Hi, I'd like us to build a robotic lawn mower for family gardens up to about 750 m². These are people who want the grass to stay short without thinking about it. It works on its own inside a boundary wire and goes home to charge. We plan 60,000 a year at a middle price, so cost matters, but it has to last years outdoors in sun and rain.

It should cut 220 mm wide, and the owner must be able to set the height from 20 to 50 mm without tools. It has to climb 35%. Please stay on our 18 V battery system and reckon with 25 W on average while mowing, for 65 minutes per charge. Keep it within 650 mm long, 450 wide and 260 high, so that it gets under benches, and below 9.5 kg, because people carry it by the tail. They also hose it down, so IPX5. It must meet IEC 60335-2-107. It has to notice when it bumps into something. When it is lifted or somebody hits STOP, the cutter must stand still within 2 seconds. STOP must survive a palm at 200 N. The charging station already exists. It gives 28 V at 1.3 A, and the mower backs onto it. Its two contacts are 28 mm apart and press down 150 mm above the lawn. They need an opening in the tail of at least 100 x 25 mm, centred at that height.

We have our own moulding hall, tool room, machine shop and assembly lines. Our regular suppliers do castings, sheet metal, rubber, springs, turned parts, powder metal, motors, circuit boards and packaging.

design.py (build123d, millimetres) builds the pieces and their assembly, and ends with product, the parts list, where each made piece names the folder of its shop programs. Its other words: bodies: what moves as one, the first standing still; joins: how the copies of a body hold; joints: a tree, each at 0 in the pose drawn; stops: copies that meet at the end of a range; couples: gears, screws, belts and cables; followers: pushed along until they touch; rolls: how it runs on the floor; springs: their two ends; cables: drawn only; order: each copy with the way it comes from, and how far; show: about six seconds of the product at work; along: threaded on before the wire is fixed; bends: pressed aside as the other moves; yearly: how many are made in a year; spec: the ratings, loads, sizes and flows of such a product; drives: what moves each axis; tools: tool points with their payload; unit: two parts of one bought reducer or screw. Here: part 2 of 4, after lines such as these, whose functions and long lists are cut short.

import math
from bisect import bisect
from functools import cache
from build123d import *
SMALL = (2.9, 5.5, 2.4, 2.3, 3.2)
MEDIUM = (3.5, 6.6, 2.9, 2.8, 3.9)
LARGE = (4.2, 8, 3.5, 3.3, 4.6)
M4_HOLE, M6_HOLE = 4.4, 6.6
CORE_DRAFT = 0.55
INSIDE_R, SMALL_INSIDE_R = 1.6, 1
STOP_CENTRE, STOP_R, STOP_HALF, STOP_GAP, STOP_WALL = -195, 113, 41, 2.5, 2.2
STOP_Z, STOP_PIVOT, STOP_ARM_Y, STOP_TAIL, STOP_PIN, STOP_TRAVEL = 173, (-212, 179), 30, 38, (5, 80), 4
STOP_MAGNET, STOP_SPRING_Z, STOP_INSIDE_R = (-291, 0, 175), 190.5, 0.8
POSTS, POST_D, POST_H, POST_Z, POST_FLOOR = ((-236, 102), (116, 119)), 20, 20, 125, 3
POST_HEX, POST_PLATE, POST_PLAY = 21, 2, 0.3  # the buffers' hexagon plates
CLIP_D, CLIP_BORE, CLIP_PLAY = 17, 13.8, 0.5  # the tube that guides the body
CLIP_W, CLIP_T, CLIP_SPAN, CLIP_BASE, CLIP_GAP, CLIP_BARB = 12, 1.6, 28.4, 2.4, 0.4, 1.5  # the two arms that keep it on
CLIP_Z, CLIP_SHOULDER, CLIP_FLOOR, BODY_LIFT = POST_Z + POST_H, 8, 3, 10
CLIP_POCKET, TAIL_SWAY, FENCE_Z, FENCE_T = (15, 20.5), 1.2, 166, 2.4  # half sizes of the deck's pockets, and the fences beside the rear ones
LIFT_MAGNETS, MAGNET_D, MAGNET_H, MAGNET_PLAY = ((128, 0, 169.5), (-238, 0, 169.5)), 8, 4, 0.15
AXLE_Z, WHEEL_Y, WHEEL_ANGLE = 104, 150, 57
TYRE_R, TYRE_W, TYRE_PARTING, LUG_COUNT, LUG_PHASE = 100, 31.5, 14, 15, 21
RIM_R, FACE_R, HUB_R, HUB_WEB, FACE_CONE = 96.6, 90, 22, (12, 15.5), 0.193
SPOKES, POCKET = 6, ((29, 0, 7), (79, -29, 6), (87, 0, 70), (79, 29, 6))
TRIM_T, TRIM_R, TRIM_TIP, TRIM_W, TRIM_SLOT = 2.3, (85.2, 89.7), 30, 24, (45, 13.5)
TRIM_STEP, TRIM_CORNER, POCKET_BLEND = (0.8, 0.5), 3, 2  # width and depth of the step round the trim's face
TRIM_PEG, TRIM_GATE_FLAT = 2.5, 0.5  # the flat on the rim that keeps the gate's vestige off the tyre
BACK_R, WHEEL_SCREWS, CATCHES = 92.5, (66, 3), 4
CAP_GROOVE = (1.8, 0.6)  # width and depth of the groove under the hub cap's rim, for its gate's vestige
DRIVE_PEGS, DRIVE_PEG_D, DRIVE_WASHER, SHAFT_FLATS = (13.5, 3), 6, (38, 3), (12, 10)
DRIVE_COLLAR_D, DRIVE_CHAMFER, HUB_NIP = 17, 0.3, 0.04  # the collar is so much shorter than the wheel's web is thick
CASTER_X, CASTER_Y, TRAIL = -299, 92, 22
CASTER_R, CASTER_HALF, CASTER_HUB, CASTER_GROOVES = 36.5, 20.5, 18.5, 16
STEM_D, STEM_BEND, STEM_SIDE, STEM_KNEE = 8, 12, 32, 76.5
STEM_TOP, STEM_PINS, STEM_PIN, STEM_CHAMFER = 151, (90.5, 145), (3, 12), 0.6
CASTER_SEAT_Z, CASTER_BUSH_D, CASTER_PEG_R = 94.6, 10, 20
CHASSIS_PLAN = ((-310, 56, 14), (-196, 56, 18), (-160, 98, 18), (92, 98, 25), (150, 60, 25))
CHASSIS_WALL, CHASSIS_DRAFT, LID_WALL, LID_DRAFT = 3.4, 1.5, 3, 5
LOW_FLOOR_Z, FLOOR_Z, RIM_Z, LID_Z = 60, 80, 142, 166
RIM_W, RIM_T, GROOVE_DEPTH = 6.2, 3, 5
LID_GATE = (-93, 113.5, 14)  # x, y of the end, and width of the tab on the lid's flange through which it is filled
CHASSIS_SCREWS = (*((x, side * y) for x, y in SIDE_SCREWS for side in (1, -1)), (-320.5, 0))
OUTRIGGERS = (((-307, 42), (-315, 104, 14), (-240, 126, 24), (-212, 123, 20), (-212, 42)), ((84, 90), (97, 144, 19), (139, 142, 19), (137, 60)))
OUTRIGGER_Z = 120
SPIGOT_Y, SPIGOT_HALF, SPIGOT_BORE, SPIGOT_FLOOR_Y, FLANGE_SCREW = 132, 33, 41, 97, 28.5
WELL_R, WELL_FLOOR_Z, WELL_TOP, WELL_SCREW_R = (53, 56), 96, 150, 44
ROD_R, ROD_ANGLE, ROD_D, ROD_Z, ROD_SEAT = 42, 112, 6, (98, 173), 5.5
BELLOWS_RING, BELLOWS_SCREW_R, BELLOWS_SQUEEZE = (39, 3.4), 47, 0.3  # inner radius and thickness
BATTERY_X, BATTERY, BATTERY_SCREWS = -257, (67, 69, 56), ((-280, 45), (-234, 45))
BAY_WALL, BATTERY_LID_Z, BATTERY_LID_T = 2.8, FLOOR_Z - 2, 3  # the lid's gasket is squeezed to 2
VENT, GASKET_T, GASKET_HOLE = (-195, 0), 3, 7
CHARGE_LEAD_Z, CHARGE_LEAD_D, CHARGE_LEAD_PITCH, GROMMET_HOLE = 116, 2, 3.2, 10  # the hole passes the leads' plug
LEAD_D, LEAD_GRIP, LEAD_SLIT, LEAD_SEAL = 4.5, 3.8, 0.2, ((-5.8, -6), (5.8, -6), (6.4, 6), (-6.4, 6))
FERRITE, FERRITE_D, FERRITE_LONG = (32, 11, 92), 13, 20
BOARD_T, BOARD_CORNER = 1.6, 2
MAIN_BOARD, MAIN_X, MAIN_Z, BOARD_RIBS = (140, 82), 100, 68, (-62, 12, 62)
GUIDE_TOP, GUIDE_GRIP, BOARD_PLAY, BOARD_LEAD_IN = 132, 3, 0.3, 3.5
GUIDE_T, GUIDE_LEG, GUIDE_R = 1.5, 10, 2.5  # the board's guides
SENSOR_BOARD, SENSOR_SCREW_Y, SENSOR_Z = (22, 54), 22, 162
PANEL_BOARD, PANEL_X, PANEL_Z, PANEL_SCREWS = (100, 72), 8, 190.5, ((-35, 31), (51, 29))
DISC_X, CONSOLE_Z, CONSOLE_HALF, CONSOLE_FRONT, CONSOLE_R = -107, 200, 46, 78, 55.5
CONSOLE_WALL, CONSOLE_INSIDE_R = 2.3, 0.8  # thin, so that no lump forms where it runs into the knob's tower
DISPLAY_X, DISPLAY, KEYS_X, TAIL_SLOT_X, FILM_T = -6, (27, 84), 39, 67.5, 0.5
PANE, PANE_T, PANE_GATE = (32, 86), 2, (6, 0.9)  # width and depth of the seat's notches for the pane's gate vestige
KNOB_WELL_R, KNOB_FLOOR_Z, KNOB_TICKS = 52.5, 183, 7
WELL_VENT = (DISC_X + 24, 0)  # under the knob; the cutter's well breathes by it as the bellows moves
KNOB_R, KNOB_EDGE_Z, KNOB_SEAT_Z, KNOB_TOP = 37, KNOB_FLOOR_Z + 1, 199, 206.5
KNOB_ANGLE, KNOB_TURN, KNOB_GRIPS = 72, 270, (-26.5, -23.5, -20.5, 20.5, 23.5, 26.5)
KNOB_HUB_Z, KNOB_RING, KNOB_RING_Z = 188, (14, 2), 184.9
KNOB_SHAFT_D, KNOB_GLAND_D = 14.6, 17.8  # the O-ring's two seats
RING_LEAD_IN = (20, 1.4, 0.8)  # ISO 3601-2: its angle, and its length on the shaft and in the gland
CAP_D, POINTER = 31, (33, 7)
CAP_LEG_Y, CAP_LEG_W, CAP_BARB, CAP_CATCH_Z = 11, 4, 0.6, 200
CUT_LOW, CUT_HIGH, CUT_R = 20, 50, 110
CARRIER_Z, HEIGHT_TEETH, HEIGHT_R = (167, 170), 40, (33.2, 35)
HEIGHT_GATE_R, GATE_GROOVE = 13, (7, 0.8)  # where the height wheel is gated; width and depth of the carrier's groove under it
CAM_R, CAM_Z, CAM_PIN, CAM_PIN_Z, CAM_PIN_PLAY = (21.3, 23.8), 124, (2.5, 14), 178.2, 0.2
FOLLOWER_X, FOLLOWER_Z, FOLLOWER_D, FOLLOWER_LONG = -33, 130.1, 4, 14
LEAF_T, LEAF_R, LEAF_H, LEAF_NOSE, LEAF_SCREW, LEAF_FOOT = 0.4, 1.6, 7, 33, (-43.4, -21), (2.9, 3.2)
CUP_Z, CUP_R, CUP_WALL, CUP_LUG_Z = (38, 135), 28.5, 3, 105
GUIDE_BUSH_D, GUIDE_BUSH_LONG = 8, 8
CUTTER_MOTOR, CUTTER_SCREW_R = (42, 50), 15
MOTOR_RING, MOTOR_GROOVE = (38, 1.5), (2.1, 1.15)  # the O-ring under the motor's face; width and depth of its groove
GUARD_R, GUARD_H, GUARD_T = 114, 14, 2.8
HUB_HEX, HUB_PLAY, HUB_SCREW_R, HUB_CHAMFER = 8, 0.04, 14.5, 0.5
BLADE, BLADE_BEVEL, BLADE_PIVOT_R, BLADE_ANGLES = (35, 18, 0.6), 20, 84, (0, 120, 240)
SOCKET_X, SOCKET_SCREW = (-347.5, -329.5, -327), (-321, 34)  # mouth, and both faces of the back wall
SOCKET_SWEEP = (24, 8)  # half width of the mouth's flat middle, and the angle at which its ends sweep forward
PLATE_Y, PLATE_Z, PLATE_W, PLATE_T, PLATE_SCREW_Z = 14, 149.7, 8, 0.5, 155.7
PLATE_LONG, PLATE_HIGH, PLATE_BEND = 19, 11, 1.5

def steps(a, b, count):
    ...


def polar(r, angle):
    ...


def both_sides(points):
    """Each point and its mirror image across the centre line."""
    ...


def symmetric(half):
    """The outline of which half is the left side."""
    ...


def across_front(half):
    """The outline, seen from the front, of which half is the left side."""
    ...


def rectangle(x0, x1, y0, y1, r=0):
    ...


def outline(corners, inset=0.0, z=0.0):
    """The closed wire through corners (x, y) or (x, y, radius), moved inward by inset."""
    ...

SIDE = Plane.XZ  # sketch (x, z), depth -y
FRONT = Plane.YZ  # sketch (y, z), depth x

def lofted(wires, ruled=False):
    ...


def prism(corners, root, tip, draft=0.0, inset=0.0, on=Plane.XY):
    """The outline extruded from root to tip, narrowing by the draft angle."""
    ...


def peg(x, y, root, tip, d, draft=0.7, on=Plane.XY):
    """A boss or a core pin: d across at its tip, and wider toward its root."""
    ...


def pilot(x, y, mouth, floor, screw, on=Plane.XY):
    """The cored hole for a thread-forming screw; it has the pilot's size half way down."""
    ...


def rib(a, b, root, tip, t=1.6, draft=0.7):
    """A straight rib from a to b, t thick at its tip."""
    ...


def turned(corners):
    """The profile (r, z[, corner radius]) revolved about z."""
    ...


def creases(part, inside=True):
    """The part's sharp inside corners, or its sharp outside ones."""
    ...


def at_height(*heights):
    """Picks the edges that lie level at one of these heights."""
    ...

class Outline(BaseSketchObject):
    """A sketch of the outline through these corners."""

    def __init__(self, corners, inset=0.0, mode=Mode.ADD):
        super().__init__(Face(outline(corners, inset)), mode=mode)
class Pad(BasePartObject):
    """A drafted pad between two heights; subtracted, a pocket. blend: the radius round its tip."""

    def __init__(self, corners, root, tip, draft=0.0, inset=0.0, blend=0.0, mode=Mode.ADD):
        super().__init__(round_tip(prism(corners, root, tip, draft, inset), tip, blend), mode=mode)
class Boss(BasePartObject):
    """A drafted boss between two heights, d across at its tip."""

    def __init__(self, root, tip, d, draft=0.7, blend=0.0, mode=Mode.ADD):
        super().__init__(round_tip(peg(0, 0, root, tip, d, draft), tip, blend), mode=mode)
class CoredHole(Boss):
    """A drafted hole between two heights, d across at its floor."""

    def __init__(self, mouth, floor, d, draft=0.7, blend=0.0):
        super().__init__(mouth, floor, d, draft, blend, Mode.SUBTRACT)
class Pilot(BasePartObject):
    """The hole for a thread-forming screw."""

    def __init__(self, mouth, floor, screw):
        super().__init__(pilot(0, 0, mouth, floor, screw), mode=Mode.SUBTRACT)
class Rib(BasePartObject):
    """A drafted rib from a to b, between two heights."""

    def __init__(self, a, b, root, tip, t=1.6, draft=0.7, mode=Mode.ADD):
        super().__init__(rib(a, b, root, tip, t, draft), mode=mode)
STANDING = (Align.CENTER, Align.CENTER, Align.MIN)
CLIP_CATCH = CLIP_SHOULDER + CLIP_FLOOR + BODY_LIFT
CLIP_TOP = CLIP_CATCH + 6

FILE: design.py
def clip_cores():
    """The room for the clip's screw and its washer."""
    return [peg(0, 0, CLIP_TOP + 40, CLIP_T, CLIP_BORE, CORE_DRAFT), peg(0, 0, CLIP_T + 1, -0.5, M6_HOLE, 0)]


def make_post_clip():
    """The deck rests on the tube's shoulder and can rise on the tube, which takes all side loads, up to the barbs of the two arms.

    Two lips grip the buffer's hexagon, so that holding the clip holds the thread. The arms can be pinched from under the body.
    """
    arm, barb, lip, r = CLIP_SPAN / 2, CLIP_SPAN / 2 + CLIP_GAP + CLIP_BARB, (POST_HEX + POST_PLAY) / 2, CLIP_D / 2
    half = [(lip, 0), (lip, 0.2 - POST_PLATE), (lip + CLIP_T, 0.2 - POST_PLATE), (arm, 0.5), (arm, CLIP_CATCH), (barb, CLIP_CATCH),
            (barb, CLIP_CATCH + 0.6), (arm - 0.6, CLIP_CATCH + 4), (arm - CLIP_T, CLIP_CATCH + 4), (arm - CLIP_T, CLIP_BASE, 0.8)]
    with BuildPart() as clip:
        with BuildSketch(SIDE):
            Outline([(0, 0.5), (r, 0.5), (r, CLIP_TOP - 3), (r - 0.6, CLIP_TOP), (0, CLIP_TOP)])
        revolve(axis=Axis.Z)
        with Locations(FRONT):
            for side in (1, -1):
                Pad(across_front(half), 0, side * CLIP_W / 2, 0.6)
                Pad(rectangle(-r - 0.6, r + 0.6, 0, CLIP_BASE), 0, side * (r + 0.6), 0.6)
                Pad(rectangle(-r - 0.6, r + 0.6, CLIP_SHOULDER - CLIP_T, CLIP_SHOULDER), 0, side * (r + 3.5), 0.6)
        add(clip_cores(), mode=Mode.SUBTRACT)
    return clip.part


# ======== Drive wheels ========
def face_z(r):
    return HUB_WEB[1] + FACE_CONE * (r - HUB_R)


def face_layer(low, high):
    """The layer between two heights above the wheel's dished face."""
    return turned([(r, face_z(r) + z) for r, z in ((HUB_R, low), (FACE_R, low), (FACE_R, high), (HUB_R, high))])


def on_wheel_face(edge):
    places = [(math.hypot(p.X, p.Y), p.Z) for p in (edge @ 0, edge @ 0.5)]
    return all(abs(z - face_z(r)) < 0.01 and HUB_R + 1 < r < FACE_R - 0.5 for r, z in places)


def trim_pegs():
    return [polar(r, 360 / SPOKES * k + turn) for k in range(SPOKES) for r, turn in ((37, 0), (87.3, 6.5), (87.3, -6.5))]


def wheel_screws():
    r, count = WHEEL_SCREWS
    return [polar(r, 360 / count * k) for k in range(count)]


RIM_SEAT = ((FACE_R, face_z(FACE_R)), (FACE_R + 0.1, 26.2), (RIM_R - 0.4, 26.2, 3), (RIM_R, 0))  # the tyre is moulded onto this
CATCH_Z, COLLAR_TOP = 18.5, 21.5


def sectors(corners, angle):
    """Sectors of a turned profile, one for each of the hub cap's catches."""
    sector = Solid.revolve(SIDE * Face(outline(corners)), angle, Axis.Z)
    return [Rot(0, 0, 360 / CATCHES * (k + 0.5) - angle / 2) * sector for k in range(CATCHES)]


def catch_windows():
    """Through these the core reaches under the hub cap's catches; their flanks lean where it shuts on the cavity."""
    top = CATCH_Z + 0.6
    with BuildPart() as windows:
        with PolarLocations(0, CATCHES, 180 / CATCHES):
            Pad(rectangle(15, 25, -3.7, 3.7), top + 1, 4, -3.5)
        add(turned([(18.3, 5), (20.8, 5), (20.7, HUB_WEB[1] - CAP_GROOVE[1]), (20.3, top), (18.5, top)]), mode=Mode.INTERSECT)
    return windows.solids()


@cache
def make_drive_wheel():
    (low, high), bore = HUB_WEB, DRIVE_COLLAR_D / 2 + 0.05
    collar = [(16.6, high), (16.9, COLLAR_TOP), (18.5, COLLAR_TOP), (18.85, high)]
    wide, deep = CAP_GROOVE
    groove = [(HUB_R - wide, high), (HUB_R - wide + 0.1, high - deep), (HUB_R - 0.1, high - deep), (HUB_R, high)]
    rim = [(RIM_R - 3, 0), (RIM_R - 3.4, 23.4, INSIDE_R), (87.4, 23.4), (86.8, face_z(87) - 2.2)]
    washer_seat = [(HUB_R, low), (HUB_R - 0.2, 6.5), (19.5, 6.5), (19.3, low)]
    with BuildPart() as wheel:
        with BuildSketch(SIDE):
            Outline([(bore + 0.05, low), (bore, high), *collar, *groove, RIM_SEAT[0], (FACE_R, face_z(FACE_R) - 3), *washer_seat])
        revolve(axis=Axis.Z)
        with BuildPart():  # the backs of the pockets between the spokes, and the screw bosses
            with PolarLocations(0, SPOKES, 180 / SPOKES):
                Pad(POCKET, 30, 6, 15, inset=-3.3, blend=3.5)
            with Locations(*wheel_screws()):
                Boss(30, 2.8, 7.4)
            add(face_layer(-25, -1.5), mode=Mode.INTERSECT)
        fillet(creases(wheel.part).filter_by(lambda edge: math.hypot((edge @ 0).X, (edge @ 0).Y) > HUB_R + 1), SMALL_INSIDE_R)
        with BuildSketch(SIDE):
            Outline([*RIM_SEAT, *rim])
        revolve(axis=Axis.Z)
        with PolarLocations(0, SPOKES, 180 / SPOKES):
            Pad(POCKET, 30, 9, 15, inset=-0.5, blend=SMALL_INSIDE_R, mode=Mode.SUBTRACT)
        fillet(wheel.edges(Select.LAST).filter_by(on_wheel_face), POCKET_BLEND)
        # Catches for the hub cap, the pegs that enter the drive washer, and holes
        add(catch_windows(), mode=Mode.SUBTRACT)
        add(sectors([(18, CATCH_Z), (19.35, CATCH_Z), (19.35, CATCH_Z + 0.9), (18.3, COLLAR_TOP), (18, COLLAR_TOP)], 20))
        with PolarLocations(*DRIVE_PEGS):
            Boss(low + 1, low - 2.8, DRIVE_PEG_D, 1)
        with Locations(*wheel_screws()):
            Pilot(0, 20, MEDIUM)
        with Locations(*trim_pegs()):
            CoredHole(14, 31, TRIM_PEG + 0.1, 0)
    return wheel.part


def make_tyre():
    lug = [(TYRE_R - 1.5, -3), (AXLE_Z, -1.4, 0.6), (AXLE_Z, 1.4, 0.6), (TYRE_R - 1.5, 3)]
    with BuildPart() as tyre:
        with BuildSketch(SIDE):
            Outline([*RIM_SEAT, (TYRE_R - 0.3, 0, 1), (TYRE_R, TYRE_PARTING), (TYRE_R - 0.3, TYRE_W, 5), (FACE_R, TYRE_W)])
        revolve(axis=Axis.Z)
        with PolarLocations(0, LUG_COUNT):
            Pad(lug, TYRE_PARTING, TYRE_W - 3, 1)
        with PolarLocations(0, LUG_COUNT, 180 / LUG_COUNT):
            Pad(lug, TYRE_PARTING, 1, 1)
    return tyre.part


def make_wheel_trim():
    """Located by its pegs, and welded to the wheel's face by ultrasound at each of them."""
    pitch = 360 / SPOKES
    with BuildPart() as trim:
        with BuildSketch() as plan:
            Circle(TRIM_R[1])
            Circle(TRIM_R[0], mode=Mode.SUBTRACT)
            with PolarLocations(TRIM_TIP + 40, SPOKES):
                SlotOverall(80, TRIM_W)
            Circle(TRIM_R[1], mode=Mode.INTERSECT)
            with PolarLocations(TRIM_SLOT[0] + 40, SPOKES - 1, pitch, 360 - pitch):  # one spoke is filled
                SlotOverall(80, TRIM_SLOT[1], mode=Mode.SUBTRACT)
            fillet(plan.vertices().filter_by(lambda v: abs(math.hypot(v.X, v.Y) - TRIM_R[0]) < 0.01), TRIM_CORNER)
        extrude(amount=40)
        add(face_layer(0, TRIM_T - TRIM_STEP[1]), mode=Mode.INTERSECT)
        with BuildPart():  # the raised face
            with BuildSketch():
                add(plan.sketch)
                offset(amount=-TRIM_STEP[0])
            extrude(amount=40)
            add(face_layer(0.5, TRIM_T), mode=Mode.INTERSECT)
        with Locations(*((x, y, face_z(math.hypot(x, y))) for x, y in trim_pegs())):
            Boss(0.8, -3, TRIM_PEG - 0.05, 0.5)
        split(bisect_by=FRONT.offset(TRIM_R[1] - TRIM_GATE_FLAT), keep=Keep.BOTTOM)
    return trim.part


def make_hub_cap():
    z, ledge = HUB_WEB[1], CATCH_Z - 0.05
    outside = [(HUB_R - 0.2, z), (21.5, 23.6, 6), (13, 31.6, 6), (0, 32.2)]
    inside = [(0, 30.2), (12.2, 29.6, 4), (18.8, 23), (19.45, 20.2), (19.5, ledge), (18.9, ledge), (19, 16.8), (19.7, z)]
    with BuildPart() as cap:
        with BuildSketch(SIDE):
            Outline(outside + inside)
        revolve(axis=Axis.Z)
    return cap.part


def make_wheel_back():
    """Keeps grass out of the wheel."""
    with BuildPart() as back:
        with BuildSketch(SIDE):
            Outline([(24, 0), (BACK_R, 0), (BACK_R - 0.1, 5), (BACK_R - 2.1, 5), (BACK_R - 2.3, 2.8), (26.2, 2.8), (26, 5.5), (24.1, 5.5)])
        revolve(axis=Axis.Z)
        with PolarLocations(*WHEEL_SCREWS):
            Hole(MEDIUM[4] / 2)
    return back.part


def flats(d, across, z0, z1, draft=0.0):
    """A round with two flats, of these sizes at z1."""
    with BuildPart() as stem:
        Boss(z0, z1, d, draft)
        Pad(rectangle(-d, d, -across / 2, across / 2), z1, z0, -draft, mode=Mode.INTERSECT)
    return stem.part.solid()


def drive_washer_holes(low, high):
    """The hole for the shaft, and those for the wheel's pegs."""
    r, count = DRIVE_PEGS
    d, across = (size + 0.1 for size in SHAFT_FLATS)
    with BuildPart() as hole:
        with BuildSketch(Plane.XY.offset(low)) as section:
            Circle(d / 2)
            Rectangle(2 * d, across, mode=Mode.INTERSECT)
            fillet(section.vertices().filter_by(lambda v: abs(v.Y) > 1), 0.8)
        extrude(amount=high - low)
    return [hole.part.solid(), *(peg(*polar(r, 360 / count * k), low, high, DRIVE_PEG_D + 0.2, 0) for k in range(count))]


DRIVE_COLLAR_TOP = DRIVE_WASHER[1] + HUB_WEB[1] - HUB_WEB[0] - HUB_NIP


def make_drive_washer():
    """Takes the torque from the shaft's flats to the wheel's pegs. Its collar centres the wheel, and the nut tightens on it."""
    with BuildPart() as washer:
        Cylinder(DRIVE_WASHER[0] / 2, DRIVE_WASHER[1], align=STANDING)
        Cylinder(DRIVE_COLLAR_D / 2, DRIVE_COLLAR_TOP, align=STANDING)
        chamfer(washer.faces().sort_by(Axis.Z)[-1].edges(), DRIVE_CHAMFER)
        add(drive_washer_holes(-1, DRIVE_COLLAR_TOP + 1), mode=Mode.SUBTRACT)
    return washer.part

# ======== Casters ========
def make_caster_half():
    """Two of these are welded face to face; a pin of each enters a hole of the other."""
    r, w, bore = CASTER_R, CASTER_HALF, STEM_D / 2 + 0.15
    tread = [(r, 0), (r - 0.5, 8, 40), (r - 2.6, w, 8)]
    face = [(16.6, w), (16.2, w - 1.2), (15.2, w - 1.2), (14.8, w - 0.5), (9.6, w - 0.5), (9, CASTER_HUB), (bore, CASTER_HUB)]
    inside = [(bore + 0.2, 0), (6.7, 0), (6.9, w - 4.2), (17, w - 3.2), (r - 5.2, w - 3.2, 5), (r - 3.7, 8, 36), (r - 3.2, 0)]
    groove = [outline([(r - depth, -0.6), (r + 1, -1.3), (r + 1, 1.3), (r - depth, 0.6)], z=z) for z, depth in ((-1, 0.9), (w, 2.8))]
    with BuildPart() as half:
        with BuildSketch(SIDE):
            Outline(tread + face + inside)
        revolve(axis=Axis.Z)
        with PolarLocations(0, CASTER_GROOVES, 180 / CASTER_GROOVES):
            add(lofted(groove, ruled=True), mode=Mode.SUBTRACT)
        with Locations((0, CASTER_PEG_R)):
            Boss(w - 2, 0, 3.4, 0.6)
            Boss(1, -3, 2.9, 1)
        with Locations((0, -CASTER_PEG_R)):
            Boss(w - 2, 0, 6)
            CoredHole(-1, w - 4, 2.8, 0.6)
    return half.part


def stem_corners(side):
    """The bent rod from its top down, round the outside of the wheel and in as its axle."""
    return [(0, 0, STEM_TOP), (0, 0, STEM_KNEE), (-TRAIL, side * STEM_SIDE, STEM_KNEE),
            (-TRAIL, side * STEM_SIDE, CASTER_R), (-TRAIL, -side * (CASTER_HUB + 4.5), CASTER_R)]


def stem_pin_angle(side):
    return math.degrees(math.atan2(side * STEM_SIDE, -TRAIL))


def caster_stem(side):
    corners = [Vector(p) for p in stem_corners(side)]
    with BuildPart() as stem:
        with BuildLine() as path:
            last = corners[0]
            for before, corner, after in zip(corners, corners[1:], corners[2:]):
                back, on = ((p - corner).normalized() * STEM_BEND for p in (before, after))
                Line(last, corner + back)
                TangentArc(corner + back, corner + on, tangent=-back)
                last = corner + on
            Line(last, corners[-1])
        with BuildSketch(Plane(corners[0])):
            Circle(STEM_D / 2)
        sweep(path=path.wire())
        chamfer([e for f in stem.faces().filter_by(GeomType.PLANE) for e in f.edges()], STEM_CHAMFER)
        with Locations(*(Plane((0, 0, z), z_dir=polar(1, stem_pin_angle(side))) for z in STEM_PINS)):
            Cylinder(STEM_PIN[0] / 2, STEM_PIN[1], mode=Mode.SUBTRACT)
    return stem.part


def make_left_stem():
    return caster_stem(1)


def make_right_stem():
    return caster_stem(-1)


# ======== Lower chassis ========
CHASSIS = symmetric(CHASSIS_PLAN)
BATTERY_BAY = rectangle(BATTERY_X - BATTERY[0] / 2 - 1.5, BATTERY_X + BATTERY[0] / 2 + 1.5, -BATTERY[1] / 2 - 1.5, BATTERY[1] / 2 + 1.5, 6)
BATTERY_HATCH = rectangle(BATTERY_X - 42, BATTERY_X + 42, -52, 52, 12)
BATTERY_LEAD = (BATTERY_X + 18, 16)
RODS = both_sides([polar(ROD_R, ROD_ANGLE)])
BELLOWS_SCREWS = [polar(BELLOWS_SCREW_R, a) for a in range(30, 360, 60)]
WELL_SCREWS = [polar(WELL_SCREW_R, a) for a in (45, 135, 225, 315)]
FLANGE_HOLES = [(a * FLANGE_SCREW, b * FLANGE_SCREW) for a in (1, -1) for b in (1, -1)]


@cache
def tub(inset, top=RIM_Z):
    """The lower chassis' tub, so far inside its outer face; the floor is raised over the cutting disc and the casters."""
    step, floor = GUARD_R + 4 + inset, FLOOR_Z + inset
    with BuildPart() as part:
        Pad(CHASSIS, top, LOW_FLOOR_Z + inset, CHASSIS_DRAFT, inset - (top - RIM_Z) * math.tan(math.radians(CHASSIS_DRAFT)))
        with Locations(Pos(DISC_X, 0) * Rot(0, 0, 180)):
            add(turned([(0, 40), (step + 2.1, 40), (step, floor, INSIDE_R + inset), (0, floor)]), mode=Mode.SUBTRACT)
            Pad(rectangle(0, 300, -200, 200), 40, floor, mode=Mode.SUBTRACT)
        fillet(creases(part.part, inside=False).filter_by(at_height(top), reverse=True), INSIDE_R + CHASSIS_WALL - inset)
    return part.part


def seal_ring(inner, outer, root, tip, draft):
    """A ring round the chassis' rim, between two distances outside its wall."""
    with BuildPart() as ring:
        Pad(CHASSIS, root, tip, draft, -outer)
        Pad(CHASSIS, root, tip, -draft, -inner, mode=Mode.SUBTRACT)
    return ring.part


def spigot_cores(side):
    """What the side core forms in a motor housing: the bore, eight pockets between ribs, and four screw holes."""
    on, edge, mouth = Plane((0, 0, AXLE_Z), x_dir=(0, 0, -1), z_dir=(0, side, 0)), SPIGOT_HALF - 2.4, SPIGOT_Y + 1
    with BuildPart() as pocket:
        Pad([(10, 1.1), (edge, 1.1), (edge, 24.8), (26.2, 24.8), (10, 8.6)], mouth, SPIGOT_FLOOR_Y, 0.6)
        CoredHole(SPIGOT_FLOOR_Y - 1, mouth + 1, SPIGOT_BORE + 6.6, 0.6)
        fillet(creases(pocket.part, inside=False).filter_by(at_height(mouth), reverse=True), SMALL_INSIDE_R)
    return [peg(0, 0, mouth, 88, SPIGOT_BORE - 0.8, CORE_DRAFT, on=on),
            *(on.location * Rot(0, 0, 90 * k) * p for k in range(4) for p in (pocket.part, pocket.part.mirror(Plane.XZ))),
            *(pilot(x, y, mouth, SPIGOT_FLOOR_Y, LARGE, on) for x, y in FLANGE_HOLES)]


def wall_lug(x, y, root, tip, t):
    """Ties the screw boss at x, y to the nearest place of the chassis' wall."""
    foot = outline(CHASSIS, CHASSIS_WALL / 2).closest_points(Vector(x, y))[0]
    return rib((x, y), (foot.X, foot.Y), root, tip, t)


def board_rib(root, tip, seat):
    """A notched rib that holds an edge of the main board; the notch's mouth is a V that finds the edge."""
    out, half = math.copysign(1, tip - root), (BOARD_T + BOARD_PLAY) / 2
    notch = [(half, seat), (half + 0.05, tip - out * BOARD_LEAD_IN), (half + BOARD_LEAD_IN, tip + out)]
    with BuildPart() as part:
        Rib((-8, 0), (8, 0), root, tip, 2)
        with BuildSketch(SIDE):
            Outline(across_front(notch))
        extrude(amount=5, both=True, mode=Mode.SUBTRACT)
    return part.part


def rooted(holder):
    """A tall rib on a patch of the tub's low floor, into which it blends."""
    box = holder.bounding_box()
    with BuildPart() as part:
        add(holder)
        Pad(rectangle(box.min.X - 3, box.max.X + 3, box.min.Y - 3, box.max.Y + 3), LOW_FLOOR_Z + 1, LOW_FLOOR_Z + CHASSIS_WALL)
        fillet(part.edges(Select.NEW), SMALL_INSIDE_R)
    return part.part


def board_guides():
    """Tall ribs between whose ends the main board slides down at each side: one behind it, one in front, and one at its edge, with its seat."""
    edge, lean = MAIN_BOARD[0] / 2, (GUIDE_TOP - MAIN_Z) * math.tan(math.radians(CORE_DRAFT))
    face, grip, end, half = (BOARD_T + BOARD_PLAY) / 2 + lean, edge - GUIDE_GRIP + GUIDE_T, edge + 30, GUIDE_T / 2
    ribs = [rib((0, edge + BOARD_PLAY + lean), (0, end), LOW_FLOOR_Z + 2, GUIDE_TOP, GUIDE_T, CORE_DRAFT)]
    for way, y in ((-1, grip), (1, grip - 6)):
        angle = [(face, y - half), (GUIDE_LEG + half, y - half, GUIDE_R + GUIDE_T), (GUIDE_LEG + half, end), (GUIDE_LEG - half, end),
                 (GUIDE_LEG - half, y + half, GUIDE_R), (face, y + half)]
        ribs.append(prism([(way * x, *rest) for x, *rest in angle][::way], GUIDE_TOP, LOW_FLOOR_Z + 2, -CORE_DRAFT))
    with BuildPart() as guides:
        with Locations((MAIN_X, 0)):
            add([rooted(guide) for guide in ribs])
            Rib((0, edge - GUIDE_GRIP), (0, edge + 3), LOW_FLOOR_Z, MAIN_Z, 2)
        mirror(about=Plane.XZ)
        add(tub(CHASSIS_WALL / 2), mode=Mode.INTERSECT)
    return guides.part


def ferrite_saddles():
    x, y, z = FERRITE
    with BuildPart() as saddles:
        with Locations((x - FERRITE_LONG / 4, 0), (x + FERRITE_LONG / 4, 0)):
            add(rooted(rib((0, -y - 9), (0, y + 9), LOW_FLOOR_Z + 2, z - 1.5, 1.8)))
        with BuildSketch(FRONT.offset(x)):
            with Locations((y, z), (-y, z)):
                Circle(FERRITE_D / 2 + 0.05)
        extrude(amount=FERRITE_LONG, both=True, mode=Mode.SUBTRACT)
    return saddles.part


def hexagon(across):
    """Two of its flats lie along x."""
    return [polar(across / math.sqrt(3), 60 * k) for k in range(6)]


def charge_lead_hole():
    return peg(0, CHARGE_LEAD_Z, -420, -303, GROMMET_HOLE, 0, on=FRONT)


def motor_housing():
    """The left wheel motor's housing, on a patch of the tub's wall into which it blends."""
    low, high, half = AXLE_Z - SPIGOT_HALF, AXLE_Z + SPIGOT_HALF, SPIGOT_HALF
    section = [(-half, low, 4.5), (half, low, 4.5), (half + 0.7, high), (-half - 0.7, high)]
    wall = [(CHASSIS_PLAN[2][1] - (RIM_Z - z) * math.tan(math.radians(CHASSIS_DRAFT)), z) for z in (LOW_FLOOR_Z, RIM_Z)]
    with BuildPart() as housing:
        with BuildSketch(FRONT):
            Outline([*wall, (SPIGOT_FLOOR_Y - 4.5, RIM_Z), (SPIGOT_FLOOR_Y - 3, LOW_FLOOR_Z)])
        extrude(amount=2 * half, both=True)
        add(prism(section, -SPIGOT_Y, -80, inset=-INSIDE_R - 0.4, on=SIDE), mode=Mode.INTERSECT)
        add(prism(section, -SPIGOT_Y, 2 - SPIGOT_FLOOR_Y, on=SIDE))
        fillet(creases(housing.part), INSIDE_R)
    return housing.part


def outriggers():
    """What stands out from the tub on both sides: arms for the posts and the casters' tubes."""
    with BuildPart() as arms:
        for corners in OUTRIGGERS:
            Pad(corners, RIM_Z, OUTRIGGER_Z, 0.7)
            Pad(corners, OUTRIGGER_Z - 1, RIM_Z - 3, 0.7, inset=2.6, mode=Mode.SUBTRACT)
        with Locations(*POSTS):
            Boss(RIM_Z, POST_Z - POST_FLOOR, POST_D + 14, 1.5)
        with Locations((CASTER_X, CASTER_Y)):
            Boss(RIM_Z, CASTER_SEAT_Z, 15.4, 0.6)
        # A fence beside and ahead of the deck's rear pocket ends the tail's sway before the body can touch the STOP key
        ahead, beside = (size + TAIL_SWAY + FENCE_T / 2 + 0.3 for size in CLIP_POCKET)
        with Locations(POSTS[0]):
            Pad([(-12, -beside - FENCE_T / 2), (ahead + FENCE_T / 2, -beside - FENCE_T / 2), (ahead + FENCE_T / 2, 8), (ahead - FENCE_T / 2, 8),
                 (ahead - FENCE_T / 2, FENCE_T / 2 - beside), (-12, FENCE_T / 2 - beside)], FENCE_Z, RIM_Z - 1, -0.7)
            with GridLocations(16, 0, 2, 1):
                Rib((0, -beside), (0, -beside - 12), RIM_Z - 1, FENCE_Z - 2, 2)
        mirror(about=Plane.XZ)
    return arms.part


@cache
def lower_chassis_blank():
    """The lower chassis before the side cores open the motor housings, and before the casters' bores are reamed."""
    floor, low_floor, groove = FLOOR_Z + CHASSIS_WALL, LOW_FLOOR_Z + 2, RIM_Z - GROOVE_DEPTH
    with BuildPart() as chassis:
        # Tub, rim with the groove for the sealing cord, and screw bosses, each on a lug and a web
        add([outriggers(), tub(0)])
        Pad(CHASSIS, RIM_Z, groove - 2.5, 1, inset=-RIM_W)
        fillet(creases(chassis.part), SMALL_INSIDE_R)
        webs = [rib((CASTER_X + dx, 52), (CASTER_X + dx / 5, CASTER_Y - 6), RIM_Z - 2, 104, 1.6, 0.6) for dx in (0, TRAIL)]
        add([part for left in (*webs, motor_housing()) for part in (left, left.mirror(Plane.XZ))])
        with Locations(*both_sides([(CASTER_X, CASTER_Y)])):
            CoredHole(CASTER_SEAT_Z - 1, RIM_Z + 1, CASTER_BUSH_D - 1.6, CORE_DRAFT)
        with Locations(*both_sides(POSTS)):
            CoredHole(RIM_Z + 1, POST_Z + POST_PLATE, POST_D + 8, 1.5, blend=SMALL_INSIDE_R)
            Pad(hexagon(POST_HEX + POST_PLAY), POST_Z, POST_Z + POST_PLATE + 1, -3, mode=Mode.SUBTRACT)  # keeps the buffer from turning
            Hole(M6_HOLE / 2)
            with Locations((POST_D / 2 + 1.8, 0)):  # drain
                Hole(1.5)
        bosses = [*CHASSIS_SCREWS, *both_sides([SOCKET_SCREW])]
        with Locations(*bosses):
            Boss(RIM_Z, RIM_Z - 16, 9)
        add([wall_lug(x, y, RIM_Z, groove - 2.5, 8.4) for x, y in bosses])
        add([wall_lug(x, y, groove, RIM_Z - 15.5, 2.4) for x, y in bosses])
        with Locations(*CHASSIS_SCREWS):
            Pilot(RIM_Z + 1, RIM_Z - 14, LARGE)
        with Locations(*both_sides([SOCKET_SCREW])):
            Pilot(RIM_Z + 1, RIM_Z - 13.5, MEDIUM)
        add(tub(CHASSIS_WALL, RIM_Z + 1), mode=Mode.SUBTRACT)
        add(seal_ring(0.1, 4.1, RIM_Z + 1, groove, 1), mode=Mode.SUBTRACT)
        # Battery bay, open underneath
        Pad(BATTERY_BAY, floor - 1, RIM_Z - 0.3, 1, inset=-BAY_WALL, blend=SMALL_INSIDE_R + BAY_WALL)
        fillet(chassis.edges(Select.NEW), INSIDE_R)
        Pad(BATTERY_BAY, FLOOR_Z - 1, RIM_Z - 3, 1, blend=SMALL_INSIDE_R, mode=Mode.SUBTRACT)
        with Locations(BATTERY_LEAD):
            CoredHole(RIM_Z - 4, RIM_Z + 1, 20, 0)  # passes the lead's plug
        with Locations(*both_sides(BATTERY_SCREWS)):
            Boss(floor - 1, floor + 9, 7.2)
            Pilot(FLOOR_Z - 1, floor + 7, MEDIUM)
        # Well of the cutting motor: bosses for the bellows' ring, posts for the height carrier, seats for the guide rods, notch for the lead
        with Locations((DISC_X, 0)):
            Boss(floor - 1, WELL_TOP, 2 * WELL_R[1] - 0.4, CORE_DRAFT)
            fillet(chassis.edges(Select.NEW), INSIDE_R)
            CoredHole(WELL_TOP + 1, WELL_FLOOR_Z + 3, 2 * WELL_R[0] - 0.6, CORE_DRAFT, blend=INSIDE_R)
            CoredHole(FLOOR_Z - 1, WELL_FLOOR_Z, 2 * WELL_R[0], blend=INSIDE_R)
            CoredHole(WELL_FLOOR_Z - 1, WELL_FLOOR_Z + 4, 63.4)
            with Locations(*BELLOWS_SCREWS):
                Boss(WELL_FLOOR_Z + 2, WELL_FLOOR_Z + 9.2, 6.4)
                Pilot(WELL_FLOOR_Z - 1, WELL_FLOOR_Z + 7.2, SMALL)
            with Locations(*WELL_SCREWS):
                Boss(WELL_FLOOR_Z + 2, CARRIER_Z[0], 7.6, CORE_DRAFT)
                CoredHole(WELL_FLOOR_Z - 1, CARRIER_Z[0] - 19, 4, CORE_DRAFT)
                Pilot(CARRIER_Z[0] + 1, CARRIER_Z[0] - 16, MEDIUM)
            with Locations(*RODS):
                Boss(WELL_FLOOR_Z + 2, ROD_Z[0] + ROD_SEAT, ROD_D + 5)
                CoredHole(ROD_Z[0] + ROD_SEAT + 1, ROD_Z[0], ROD_D + 0.15, 0)
        with BuildSketch(FRONT.offset(DISC_X + WELL_R[0] - 5)):
            Outline(across_front([(5.5, WELL_TOP - 12), (6.15, WELL_TOP + 1)]))
        extrude(amount=12, mode=Mode.SUBTRACT)
        # Holders of the main board and the ferrites, and ribs on the front floor
        with Locations((MAIN_X, BOARD_RIBS[1])):
            add(board_rib(low_floor, MAIN_Z + 8, MAIN_Z))
        add([board_guides(), ferrite_saddles()])
        with GridLocations(0, 50, 1, 3):
            Rib((30, 0), (84, 0), low_floor, LOW_FLOOR_Z + 13, 2)
    return chassis.part


def make_lower_chassis():
    with BuildPart() as chassis:
        add(lower_chassis_blank())
        add([*spigot_cores(1), *spigot_cores(-1), charge_lead_hole()], mode=Mode.SUBTRACT)
        with Locations(*both_sides([(CASTER_X, CASTER_Y)])):  # H7, for the two bushes
            CoredHole(RIM_Z + 1, CASTER_SEAT_Z - 1, CASTER_BUSH_D, 0)
    return chassis.part


# ======== Upper chassis ========
SENSOR_SCREWS = both_sides([(x, SENSOR_SCREW_Y) for x, _, _ in (STOP_MAGNET, *LIFT_MAGNETS)])
PANE_OUTLINE = rectangle(DISPLAY_X - PANE[0] / 2, DISPLAY_X + PANE[0] / 2, -PANE[1] / 2, PANE[1] / 2, 3)


def lid_shell(inset, low=RIM_Z):
    """The upper chassis, so far inside its outer face: a shallow lid with the console standing on it."""
    with BuildPart() as part:
        Pad(CHASSIS, low, LID_Z - inset, LID_DRAFT, inset - (RIM_Z - low) * math.tan(math.radians(LID_DRAFT)))
        fillet(part.faces().sort_by(Axis.Z)[-1].edges(), 5.5 - inset)
        console = symmetric([(DISC_X, CONSOLE_HALF, 10), (CONSOLE_FRONT, CONSOLE_HALF, 28)])
        Pad(console, CONSOLE_Z - inset, LID_Z - 5, -1.5, inset * CONSOLE_WALL / LID_WALL)
        fillet(creases(part.part), INSIDE_R + inset)
    return part.part


def stop_ear():
    x, z = STOP_PIVOT
    with BuildPart() as ear:
        with BuildSketch(SIDE):
            Outline([(x - 8, LID_Z - 1), (x + 8, LID_Z - 1), (x + 5.5, z + 5.5, 4), (x - 5.5, z + 5.5, 4)])
        extrude(amount=3, both=True)
        Rib((x - 9, 0), (x + 9, 0), LID_Z - 1, z + 6, 3.8, mode=Mode.INTERSECT)
    return ear.part


def stop_ear_holes():
    return [peg(*STOP_PIVOT, side * 150, side * (STOP_ARM_Y + 1), STOP_PIN[0] + 0.1, 0, on=SIDE) for side in (1, -1)]


def knob_drain():
    """Lets rain out of the back of the knob's well."""
    return prism(rectangle(-3, 3, KNOB_FLOOR_Z - 0.2, KNOB_FLOOR_Z + 2.6), DISC_X - KNOB_WELL_R + 3, DISC_X - 300, on=FRONT)


def pressed_edge(x):
    """The lower edge of the STOP key at x, when it is down."""
    return x, STOP_Z + (x - STOP_PIVOT[0]) * math.tan(math.radians(STOP_TRAVEL))


@cache
def make_upper_chassis():
    top_edge, collar = MAIN_Z + MAIN_BOARD[1], KNOB_HUB_Z - 0.6
    r, (angle, _, lead) = KNOB_GLAND_D / 2, RING_LEAD_IN
    mouth = r + 2 * lead * math.tan(math.radians(angle))
    gland = [(0, KNOB_RING_Z), (r, KNOB_RING_Z), (r, collar - lead, 1), (mouth, collar + lead), (0, collar + lead)]
    with BuildPart() as lid:
        # Shell and rim, the knob's tower, and inside it the tube that closes the cutting motor's well
        with BuildSketch(SIDE):
            with Locations((DISC_X, 0)):
                Outline([(0, CONSOLE_Z), (CONSOLE_R, CONSOLE_Z, 1), (CONSOLE_R + 1, LID_Z, INSIDE_R), (CONSOLE_R + 4, LID_Z), (0, LID_Z - 1)])
        revolve(axis=Axis((DISC_X, 0, 0), (0, 0, 1)))
        add(lid_shell(0))
        Pad(CHASSIS, RIM_Z, RIM_Z + RIM_T, 1, inset=-RIM_W)
        fillet(creases(lid.part).filter_by(at_height(RIM_Z + RIM_T)), SMALL_INSIDE_R)
        add([wall_lug(x, y, RIM_Z, RIM_Z + RIM_T, 9.4) for x, y in CHASSIS_SCREWS])
        add(wall_lug(*LID_GATE[:2], RIM_Z, RIM_Z + RIM_T, LID_GATE[2]))
        with Locations(*CHASSIS_SCREWS):
            Boss(RIM_Z, RIM_Z + RIM_T, 10)
            Hole(LARGE[4] / 2)
        with BuildPart(mode=Mode.SUBTRACT) as room:
            add(lid_shell(LID_WALL, RIM_Z - 1))
            with Locations((DISC_X, 0)):
                CoredHole(CONSOLE_Z, WELL_TOP + 2, 2 * WELL_R[1] - 0.6, CORE_DRAFT)
            fillet(creases(room.part, inside=False).filter_by(at_height(RIM_Z - 1), reverse=True), CONSOLE_INSIDE_R)
        add(seal_ring(1, 3.2, RIM_Z + 1, RIM_Z - 2.2, 2))  # the tongue that presses the sealing cord
        # The knob's well with its bearing, the seat of its O-ring, and its scale
        with Locations((DISC_X, 0)):
            CoredHole(CONSOLE_Z + 1, KNOB_FLOOR_Z, 2 * KNOB_WELL_R - 0.6, 1, blend=SMALL_INSIDE_R)
            CoredHole(WELL_TOP, KNOB_FLOOR_Z - 2.8, 2 * WELL_R[0] - 0.8, blend=SMALL_INSIDE_R)
            Boss(KNOB_FLOOR_Z - 1, collar, 22)
            CoredHole(KNOB_FLOOR_Z - 4, collar, 15.4, 0.6)
            add(turned(gland), mode=Mode.SUBTRACT)
        with BuildSketch(Plane((DISC_X, 0, KNOB_FLOOR_Z))):
            for k, angle in enumerate(steps(KNOB_ANGLE, KNOB_ANGLE - KNOB_TURN, KNOB_TICKS - 1)):
                with PolarLocations(40, 1, angle):
                    Rectangle(6 if k % 2 else 8, 1.2, align=(Align.MIN, Align.CENTER))
        extrude(amount=-0.4, mode=Mode.SUBTRACT)
        add(knob_drain(), mode=Mode.SUBTRACT)
        # Ears of the STOP key, the posts on which its tails rest, and the wedges on which its side walls land
        with Locations(*both_sides([(0, STOP_ARM_Y + 4.3)])):
            add(stop_ear())
        add(stop_ear_holes(), mode=Mode.SUBTRACT)
        with Locations(*both_sides([(STOP_PIVOT[0] + STOP_TAIL, STOP_ARM_Y)])):
            Rib((0, -4), (0, 4), LID_Z - 1, STOP_Z, 2)
        with BuildSketch(*(SIDE.offset(side * (STOP_HALF - STOP_WALL / 2)) for side in (1, -1))):
            Outline([(-292, LID_Z - 1), (-274, LID_Z - 1), pressed_edge(-274), pressed_edge(-292)])
        extrude(amount=1.5, both=True)
        # Seats of the boards; the closed bosses of the rearmost also centre the STOP key's springs
        with Locations(*SENSOR_SCREWS):
            Boss(LID_Z - 1, LID_Z + 5.2, 6.8)
            Boss(LID_Z - LID_WALL + 1, SENSOR_Z, 6)
            Pilot(SENSOR_Z - 1, SENSOR_Z + 7.2, SMALL)
        with Locations(*both_sides(PANEL_SCREWS)):
            Boss(CONSOLE_Z - 2, PANEL_Z, 6)
            Pilot(PANEL_Z - 1, PANEL_Z + 7.2, SMALL)
        with Locations(*((MAIN_X, y) for y in BOARD_RIBS)):
            add(board_rib(LID_Z - 1, top_edge - 5.5, top_edge + 0.5))
        # The seat of the display's pane; openings for the vents, the display and the keypad's tail
        Pad(PANE_OUTLINE, CONSOLE_Z - 1, CONSOLE_Z - PANE_T - 2.2, 1, inset=-2)
        Pad(PANE_OUTLINE, CONSOLE_Z + 1, CONSOLE_Z - PANE_T, inset=-0.2, mode=Mode.SUBTRACT)
        with Locations((DISPLAY_X, 0)):
            long, wide = PANE[0] / 2 + PANE_GATE[1], PANE_GATE[0] / 2
            Pad(rectangle(-long, long, -wide, wide), CONSOLE_Z + 1, CONSOLE_Z - PANE_T, mode=Mode.SUBTRACT)
        with Locations(VENT, WELL_VENT):
            Hole(3)
        with BuildSketch(Plane.XY.offset(CONSOLE_Z)):
            with Locations((DISPLAY_X, 0)):
                RectangleRounded(24, 48, 1)
            with Locations((TAIL_SLOT_X, 0)):
                RectangleRounded(3, 16, 1)
        extrude(amount=-LID_WALL - 2, mode=Mode.SUBTRACT)
    return lid.part


# ======== Seals and battery cover ========
def make_well_gasket():
    with BuildPart() as gasket:
        with BuildSketch():
            Circle(WELL_R[1] + 1)
            Circle(WELL_R[0] - 1, mode=Mode.SUBTRACT)
        extrude(amount=GASKET_T)
    return gasket.part


def make_lead_seal():
    """Fills the notch by which the cutting motor's lead leaves its well. The lead is pushed in by the slit, which the notch squeezes shut."""
    with BuildPart() as seal:
        with BuildSketch():
            Outline(LEAD_SEAL)
            Rectangle(LEAD_SLIT, 10, align=(Align.CENTER, Align.MIN), mode=Mode.SUBTRACT)
        extrude(amount=GASKET_T)
        Hole(LEAD_GRIP / 2)
    return seal.part


def make_lead_grommet():
    """Seals and grips the two charging leads in the tail's wall; it is drawn as moulded, before the hole squeezes it.

    It comes on the leads, which are threaded before they are crimped.
    """
    r, wall = GROMMET_HOLE / 2, CHASSIS_WALL
    with BuildPart() as grommet:
        with BuildSketch(SIDE):
            Outline([(0, 1.5), (r + 1.9, 1.5, 0.6), (r + 2, 0), (r + 0.4, 0), (r + 0.4, -wall), (r + 0.8, -wall - 0.3), (r - 0.3, -5.2), (0, -5.2)])
        revolve(axis=Axis.Z)
        with GridLocations(CHARGE_LEAD_PITCH, 0, 2, 1):
            Hole((CHARGE_LEAD_D - 0.3) / 2)
    return grommet.part


def make_battery_cover():
    top = BATTERY_LID_Z
    with BuildPart() as cover:
        with BuildSketch(Plane.XY.offset(top)):
            Outline(BATTERY_HATCH)
        extrude(amount=-BATTERY_LID_T, taper=2)
        with GridLocations(0, 26, 1, 3):
            Rib((BATTERY_X - 30, 0), (BATTERY_X + 30, 0), top - 1, FLOOR_Z + 2.5, 1.8)
        with Locations(*both_sides(BATTERY_SCREWS)):
            Boss(top - 1, FLOOR_Z, 6.6, 0)
            CoredHole(top - 4, FLOOR_Z + 1, MEDIUM[4], 0)
    return cover.part


def make_battery_gasket():
    with BuildPart() as gasket:
        with BuildSketch():
            Outline(BATTERY_HATCH)
            Outline(BATTERY_BAY, mode=Mode.SUBTRACT)
        extrude(amount=GASKET_T)
        with Locations(*both_sides(BATTERY_SCREWS)):
            Hole(GASKET_HOLE / 2)
    return gasket.part


# ======== Charging socket ========
def funnel(inset, mouth, back):
    """The socket's funnel between two places along x, so far inside its outer face."""
    with BuildPart() as part:
        for x in (mouth, back):
            f = (x - SOCKET_X[0]) / (SOCKET_X[1] - SOCKET_X[0])
            with BuildSketch(FRONT.offset(x)):
                Outline(rectangle(-60.5 + 16 * f, 60.5 - 16 * f, 132.5 + 3.5 * f, 165 - f, 10), inset)
        loft(ruled=True)
    return part.part


def socket_tongue(inset, back):
    """The tongue that carries the two plates."""
    with BuildPart() as part:
        for x, half, grow in ((-347 + inset, 19.5, 0), (back, 25, 0.3)):
            with BuildSketch(FRONT.offset(x)):
                Outline(rectangle(-half, half, 142.4 - grow, PLATE_Z - 0.3 + grow, 2.4), inset)
        loft(ruled=True)
    return part.part


def behind_socket():
    """The room behind the socket's mouth, in which the skirt's waist rises when the tail is lifted."""
    mouth, (flat, angle) = SOCKET_X[0], SOCKET_SWEEP
    return prism(symmetric([(mouth - 60, flat + 100), (mouth + 100 * math.tan(math.radians(angle)), flat + 100), (mouth, flat)]), 60, 240)


def socket_screw_pins():
    return [peg(x, y, 60, RIM_Z + 3.5, MEDIUM[4], 0) for x, y in both_sides([SOCKET_SCREW])]


def make_charging_socket():
    """The station's tongue slides into this funnel and onto the two plates."""
    mouth, wall, back = SOCKET_X
    slot = PLATE_W / 2 + 0.2
    with BuildPart() as socket:
        add(funnel(0, mouth, back))
        add([funnel(back - wall, mouth - 1, wall), behind_socket()], mode=Mode.SUBTRACT)
        add(socket_tongue(0, wall + 1))
        add(socket_tongue(2, back + 1), mode=Mode.SUBTRACT)
        with Locations(FRONT):  # bosses and slots for the plates, and two lugs
            with Locations((PLATE_Y, 0), (-PLATE_Y, 0)):
                with Locations((0, PLATE_SCREW_Z)):
                    Boss(wall + 1, wall - 6.8, 5.8)
                    Pilot(back + 1, back - 7.7, SMALL)
                Pad(rectangle(-slot, slot, PLATE_Z, PLATE_Z + 1.6), wall - 0.1, back + 1, mode=Mode.SUBTRACT)
            with Locations((SOCKET_SCREW[1], RIM_Z), (-SOCKET_SCREW[1], RIM_Z)):
                Pad(rectangle(-5.5, 5.5, 0, RIM_T), back - 1, SOCKET_SCREW[0] + 4.4, 0.5, inset=-0.05)
        add(socket_screw_pins(), mode=Mode.SUBTRACT)
    return socket.part


def make_charging_plate():
    """Its tab stands on x = 0, and its contact face runs back from it."""
    t, r = PLATE_T, PLATE_BEND
    with BuildPart() as plate:
        with BuildSketch(SIDE):
            Outline([(-PLATE_LONG, 0), (t, 0, r + t), (t, PLATE_HIGH), (0, PLATE_HIGH), (0, t, r), (-PLATE_LONG, t)])
        extrude(amount=PLATE_W / 2, both=True)
        with Locations(FRONT.shift_origin((0, 0, PLATE_SCREW_Z - PLATE_Z))):
            Hole(SMALL[4] / 2)
    return plate.part


# ======== Console ========
def knob_stem(play=0.0):
    """The height cam's stem, whose two flats drive the height wheel and the knob."""
    return flats(9.8 + play, 7.8 + play, CARRIER_Z[1] - 1, KNOB_SEAT_Z - 3 + 2 * play, 0.6)


def knob_shell(inset, low):
    """The knob, so far inside its face: a disc, a middle column, and a high and a low wing."""
    top = KNOB_TOP - inset
    with BuildPart() as part:
        Pad(rectangle(-5, 33.5, -6, 6, 5), top, 187, -5, inset)
        Boss(186, 210, 2 * (KNOB_R - 2 - inset), 0, mode=Mode.INTERSECT)
        Pad(rectangle(-32, 5, -6, 6, 5), top - 5, 187, -5, inset)
        with BuildSketch(SIDE):
            Outline([(0, low), (KNOB_R - inset, low), (KNOB_R - 0.6 - inset, 190 - inset, 3 - inset),
                     (17.5 - inset, 191.5 - inset, 3 + inset), (16 - inset, top), (0, top)])
        revolve(axis=Axis.Z)
    return part.part

def make_height_knob():
    with BuildPart() as knob:
        add(knob_shell(0, KNOB_EDGE_Z))
        with Locations(*both_sides([(x, 6.2) for x in KNOB_GRIPS])):  # grip ribs on both sides of the wings
            Boss(189.5, KNOB_TOP - 6.5, 1.5, 5)
        add(knob_shell(2, KNOB_FLOOR_Z), mode=Mode.SUBTRACT)
        # The hub with its socket and the screw's recess; its ribs keep the O-ring in its seat
        Boss(KNOB_TOP - 1, KNOB_HUB_Z, 14)
        fillet(creases(knob.part).filter_by(at_height(KNOB_TOP - 2, KNOB_TOP - 7)), SMALL_INSIDE_R)
        with PolarLocations(0, 4, 45):
            Rib((6.5, 0), (9, 0), KNOB_TOP - 1, KNOB_HUB_Z, 1.2)
        add(knob_stem(0.15), mode=Mode.SUBTRACT)
        CoredHole(KNOB_SEAT_Z - 4, KNOB_SEAT_Z + 1, LARGE[4], 0)
        CoredHole(KNOB_TOP + 1, KNOB_SEAT_Z, 9.4)
        # Slots and catches for the cap's legs
        half, out = CAP_LEG_W / 2 + 0.15, CAP_LEG_Y + 0.1
        with PolarLocations(0, 2, 90):
            Pad(rectangle(out - 0.05, out + 1.4, -3, 3), KNOB_TOP - 1, CAP_CATCH_Z, 0.6)
            Pad(rectangle(out - 2, out, -half, half), KNOB_TOP + 1, KNOB_TOP - 2.2, mode=Mode.SUBTRACT)
    return knob.part


def make_pointer_cap():
    y, catch = CAP_LEG_Y, CAP_CATCH_Z - 0.05
    leg = [(y, KNOB_TOP + 1), (y, catch), (y + CAP_BARB, catch - 0.15), (y + CAP_BARB, catch - 0.5), (y - 0.3, catch - 2.2),
           (y - 0.9, catch - 2.2), (y - 1.1, KNOB_TOP + 1)]
    with BuildPart() as cap:
        with BuildSketch(Plane.XY.offset(KNOB_TOP)) as face:
            Circle(CAP_D / 2)
            with Locations((POINTER[0] / 2, 0)):
                SlotOverall(*POINTER)
            fillet(face.vertices().filter_by(lambda v: 10 < v.X < 20), 5)
        extrude(amount=2)
        fillet(cap.faces().sort_by(Axis.Z)[-1].edges(), 0.8)
        with BuildSketch(FRONT):  # two barbed legs
            for side in (1, -1):
                Outline([(side * y, z) for y, z in leg])
        extrude(amount=CAP_LEG_W / 2, both=True)
    return cap.part


DISPLAY_WINDOW = rectangle(DISPLAY_X - DISPLAY[0] / 2, DISPLAY_X + DISPLAY[0] / 2, -DISPLAY[1] / 2, DISPLAY[1] / 2, 2)


def make_display_window():
    """Bonded into the console, and overlapped all round by the keypad."""
    with BuildPart() as pane:
        with BuildSketch():
            Outline(PANE_OUTLINE)
        extrude(amount=PANE_T)
    return pane.part


# ======== Cutting height ========
def make_height_carrier():
    low, high = CARRIER_Z
    with BuildPart() as carrier:
        with BuildSketch(Plane.XY.offset(low)) as plate:
            RegularPolygon(53.5, 8, rotation=22.5)
            fillet(plate.vertices(), 14)
        extrude(amount=high - low, taper=1)
        Boss(low + 1, low - 5, 18)  # bearing of the cam
        CoredHole(low - 6, high + 1, 13.3, 0)
        with BuildSketch(SIDE):  # the height wheel's gate vestige runs free in this groove
            with Locations((HEIGHT_GATE_R, high)):
                Trapezoid(*GATE_GROOVE, 60, rotation=180, align=(Align.CENTER, Align.MIN))
        revolve(axis=Axis.Z, mode=Mode.SUBTRACT)
        with Locations(*RODS):
            Boss(high - 1, ROD_Z[1] + 2.6, ROD_D + 4)
            CoredHole(low - 1, ROD_Z[1] + 0.5, ROD_D + 0.15, 0)
        with Locations(*WELL_SCREWS):
            CoredHole(low - 1, high + 1, MEDIUM[4], 0)
        with Locations(LEAF_SCREW):  # seat of the detent spring, with a rib that keeps it from turning
            Boss(low + 1, low - 5, 6)
            Rib((-2, LEAF_FOOT[1] + 0.9), (2.5, LEAF_FOOT[1] + 0.9), high - 1, high + 1.5, 1.5)
            Pilot(high + 1, low - 3.9, SMALL)
    return carrier.part


def cam_pin_hole(play=0.0):
    return peg(0, CAM_PIN_Z, 80, -8, CAM_PIN[0] + play, 0, on=FRONT)


def make_height_wheel():
    """Its hub turns in the knob's O-ring. The ring is greased with silicone, and slides on over a rounded lead-in that ends under its bore."""
    z, pitch, (root, tip) = CARRIER_Z[1], 360 / HEIGHT_TEETH, HEIGHT_R
    tooth = ((root, -0.06), (root, 0.06), (tip, 0.44), (tip, 0.56))
    r, (angle, lead, _) = KNOB_SHAFT_D / 2, RING_LEAD_IN
    end = r - lead * math.tan(math.radians(angle))
    hub = [(0, z + 1), (r + 0.17, z + 1), (r, KNOB_HUB_Z - lead, 1), (end, KNOB_HUB_Z, 0.3), (0, KNOB_HUB_Z)]
    with BuildPart() as wheel:
        with BuildSketch(Plane.XY.offset(z)):
            Outline([polar(r, pitch * (k + f)) for k in range(HEIGHT_TEETH) for r, f in tooth])
        extrude(amount=6)
        CoredHole(z + 7, z + 2.4, 2 * root - 4, 1)
        with BuildSketch(SIDE):
            Outline(hub)
        revolve(axis=Axis.Z)
        with PolarLocations(0, 6):
            Rib((6, 0), (root - 1.5, 0), z + 1, z + 5, 1.4)
        add([knob_stem(0.15), cam_pin_hole()], mode=Mode.SUBTRACT)
    return wheel.part


def above_ramp(turn):
    """A section of the room over the cam's ramp, at this turn of the knob."""
    lift, (inner, outer) = CUT_HIGH - CUT_LOW, CAM_R
    foot = FOLLOWER_Z - FOLLOWER_D / 2 * math.hypot(1, lift / (inner * math.radians(KNOB_TURN)))
    radial, along = (Vector(*polar(1, turn - KNOB_ANGLE + a)) for a in (180, 270))
    a, b = (Vector(0, 0, foot + lift * turn / KNOB_TURN) + radial * r for r in (inner - 3, outer + 3))
    up = (Vector(0, 0, 1) + along * 0.03 * (2 * turn / KNOB_TURN - 1)) * 45
    return Wire.make_polygon([a, b, b + up, a + up])


def make_height_cam():
    """A helical ramp on which the cutting motor's cup hangs by its pin; the tall sector ends the travel both ways.

    A cross pin hangs the cam in the height wheel, which lies on the carrier.
    """
    (inner, outer), (low, high) = CAM_R, CARRIER_Z
    spare = math.degrees((FOLLOWER_D / 2 + 0.05) / inner)
    drum = [(4, CAM_Z), (outer + 0.4, CAM_Z), (outer, low - 2), (inner, low - 2), (inner - 0.4, CAM_Z + 2.4, SMALL_INSIDE_R)]
    shaft = [(6.9, CAM_Z + 2.4, SMALL_INSIDE_R), (6.45, high), (0, high), (0, high - 3), (3.5, high - 3)]
    with BuildPart() as cam:
        with BuildSketch(SIDE):
            Outline(drum + shaft)
        revolve(axis=Axis.Z)
        add(lofted([above_ramp(turn) for turn in steps(-spare, KNOB_TURN + spare, 28)]), mode=Mode.SUBTRACT)
        add(knob_stem())
        CoredHole(160, CAM_PIN_Z - 3, 4.4, 0.6)
        add(cam_pin_hole(CAM_PIN_PLAY), mode=Mode.SUBTRACT)
        Pilot(KNOB_SEAT_Z - 2, 182, LARGE)
    return cam.part


def leaf_line():
    """Corners of the detent leaf's middle line, seen from above: its nose lies between two teeth of the height wheel."""
    nose = -LEAF_NOSE
    back = nose - 5.5
    return [(back, LEAF_SCREW[1] - LEAF_FOOT[1]), (back, back - nose), (nose, 0), (nose - 4, 4)]


def make_detent_spring():
    line, (x, y), z = leaf_line(), LEAF_SCREW, CARRIER_Z[1]
    outer, inner, toe = line[0][0] + LEAF_T / 2, line[0][0] - LEAF_T / 2, x - LEAF_FOOT[0]
    knee = z + LEAF_R + LEAF_T
    with BuildPart() as leaf:
        with BuildSketch(Plane.XY.offset(knee)):
            with BuildLine():
                FilletPolyline(*line, radius=LEAF_R + LEAF_T / 2)
            trace(line_width=LEAF_T)
        extrude(amount=LEAF_H)
        with BuildSketch(SIDE.offset(-y - LEAF_FOOT[1])):
            Outline([(toe, z), (outer, z, LEAF_R + LEAF_T), (outer, knee + 1), (inner, knee + 1), (inner, z + LEAF_T, LEAF_R), (toe, z + LEAF_T)])
        extrude(amount=2 * LEAF_FOOT[1])
        with Locations((x, y, z)):
            Hole(SMALL[4] / 2)
    return leaf.part


# ======== Cutter ========
MOTOR_SCREW_ANGLES = (30, 150, 270)  # the motor's other three holes take the guard's screws
MOTOR_SCREWS, GUARD_SCREWS = ([polar(CUTTER_SCREW_R, a + turn) for a in MOTOR_SCREW_ANGLES] for turn in (0, 60))
CUTTER_SCREWS = MOTOR_SCREWS + GUARD_SCREWS
HUB_SCREWS = [polar(HUB_SCREW_R, a + 60) for a in BLADE_ANGLES]


def cup_radius(z):
    return CUP_R + 0.01 * (z - CUP_Z[0])


def cup_lead_slot():
    """A V, so that the core's fin shuts on the cavity at an angle."""
    return prism(rectangle(24, 30, -3.2, 3.2), 76, CUP_Z[1] + 1, -3.5)


def follower_hole():
    return peg(0, FOLLOWER_Z, -90, -24, FOLLOWER_D, 0, on=FRONT)


def make_motor_cup(bore=GUIDE_BUSH_D, draft=0.0):
    """Slides in four bushes on the two guide rods, which stand near the follower pin, so that it can't cock. The bores are cored and then reamed."""
    low, top = CUP_Z
    floor = low + CUP_WALL
    with BuildPart() as cup:
        with BuildSketch(SIDE):
            Outline([(0, low), (CUP_R, low), (cup_radius(top), top), (0, top)])
        revolve(axis=Axis.Z)
        with Locations(Rot(0, 0, ROD_ANGLE), Rot(0, 0, -ROD_ANGLE)):
            with GridLocations(0, 6, 1, 2):
                Rib((27, 0), (ROD_R - 4, 0), top, CUP_LUG_Z)
        with Locations(*RODS):
            Boss(top, CUP_LUG_Z, GUIDE_BUSH_D + 4.6)
            CoredHole(top + 1, CUP_LUG_Z - 1, bore, draft)
        Pad(rectangle(FOLLOWER_X, -26, -4.4, 4.4), top, FOLLOWER_Z - 4.4, 1)  # holds the follower pin
        with BuildSketch(SIDE):
            Outline([(0, floor), (cup_radius(floor) - CUP_WALL, floor, INSIDE_R), (cup_radius(top + 1) - CUP_WALL, top + 1), (0, top + 1)])
        revolve(axis=Axis.Z, mode=Mode.SUBTRACT)
        add([cup_lead_slot(), follower_hole()], mode=Mode.SUBTRACT)
        with BuildSketch(SIDE):  # the O-ring's groove runs round the bore and all six screws
            with Locations((sum(MOTOR_RING) / 2 - 0.2, floor)):
                Trapezoid(*MOTOR_GROOVE, 87, rotation=180, align=(Align.CENTER, Align.MIN))
        revolve(axis=Axis.Z, mode=Mode.SUBTRACT)
        with Locations((0, 0, floor)):
            Hole(10.5)
            with Locations(*CUTTER_SCREWS):
                Hole(M4_HOLE / 2)
    return cup.part


BELLOWS_T, BELLOWS_FOLD = 1.4, 1.6
BELLOWS_FLANGE_Z = WELL_FLOOR_Z - (BELLOWS_T - BELLOWS_SQUEEZE) / 2  # the flange is drawn as moulded, before it is squeezed
BELLOWS_LINE = ((cup_radius(44) + 0.5, 41.6), (cup_radius(44) + 0.5, 47), (38.5, 54), (31.5, 61), (38.5, 68), (31.5, 75), (38.5, 82),
                (33.5, 88), (33.5, BELLOWS_FLANGE_Z), (41.4, BELLOWS_FLANGE_Z))
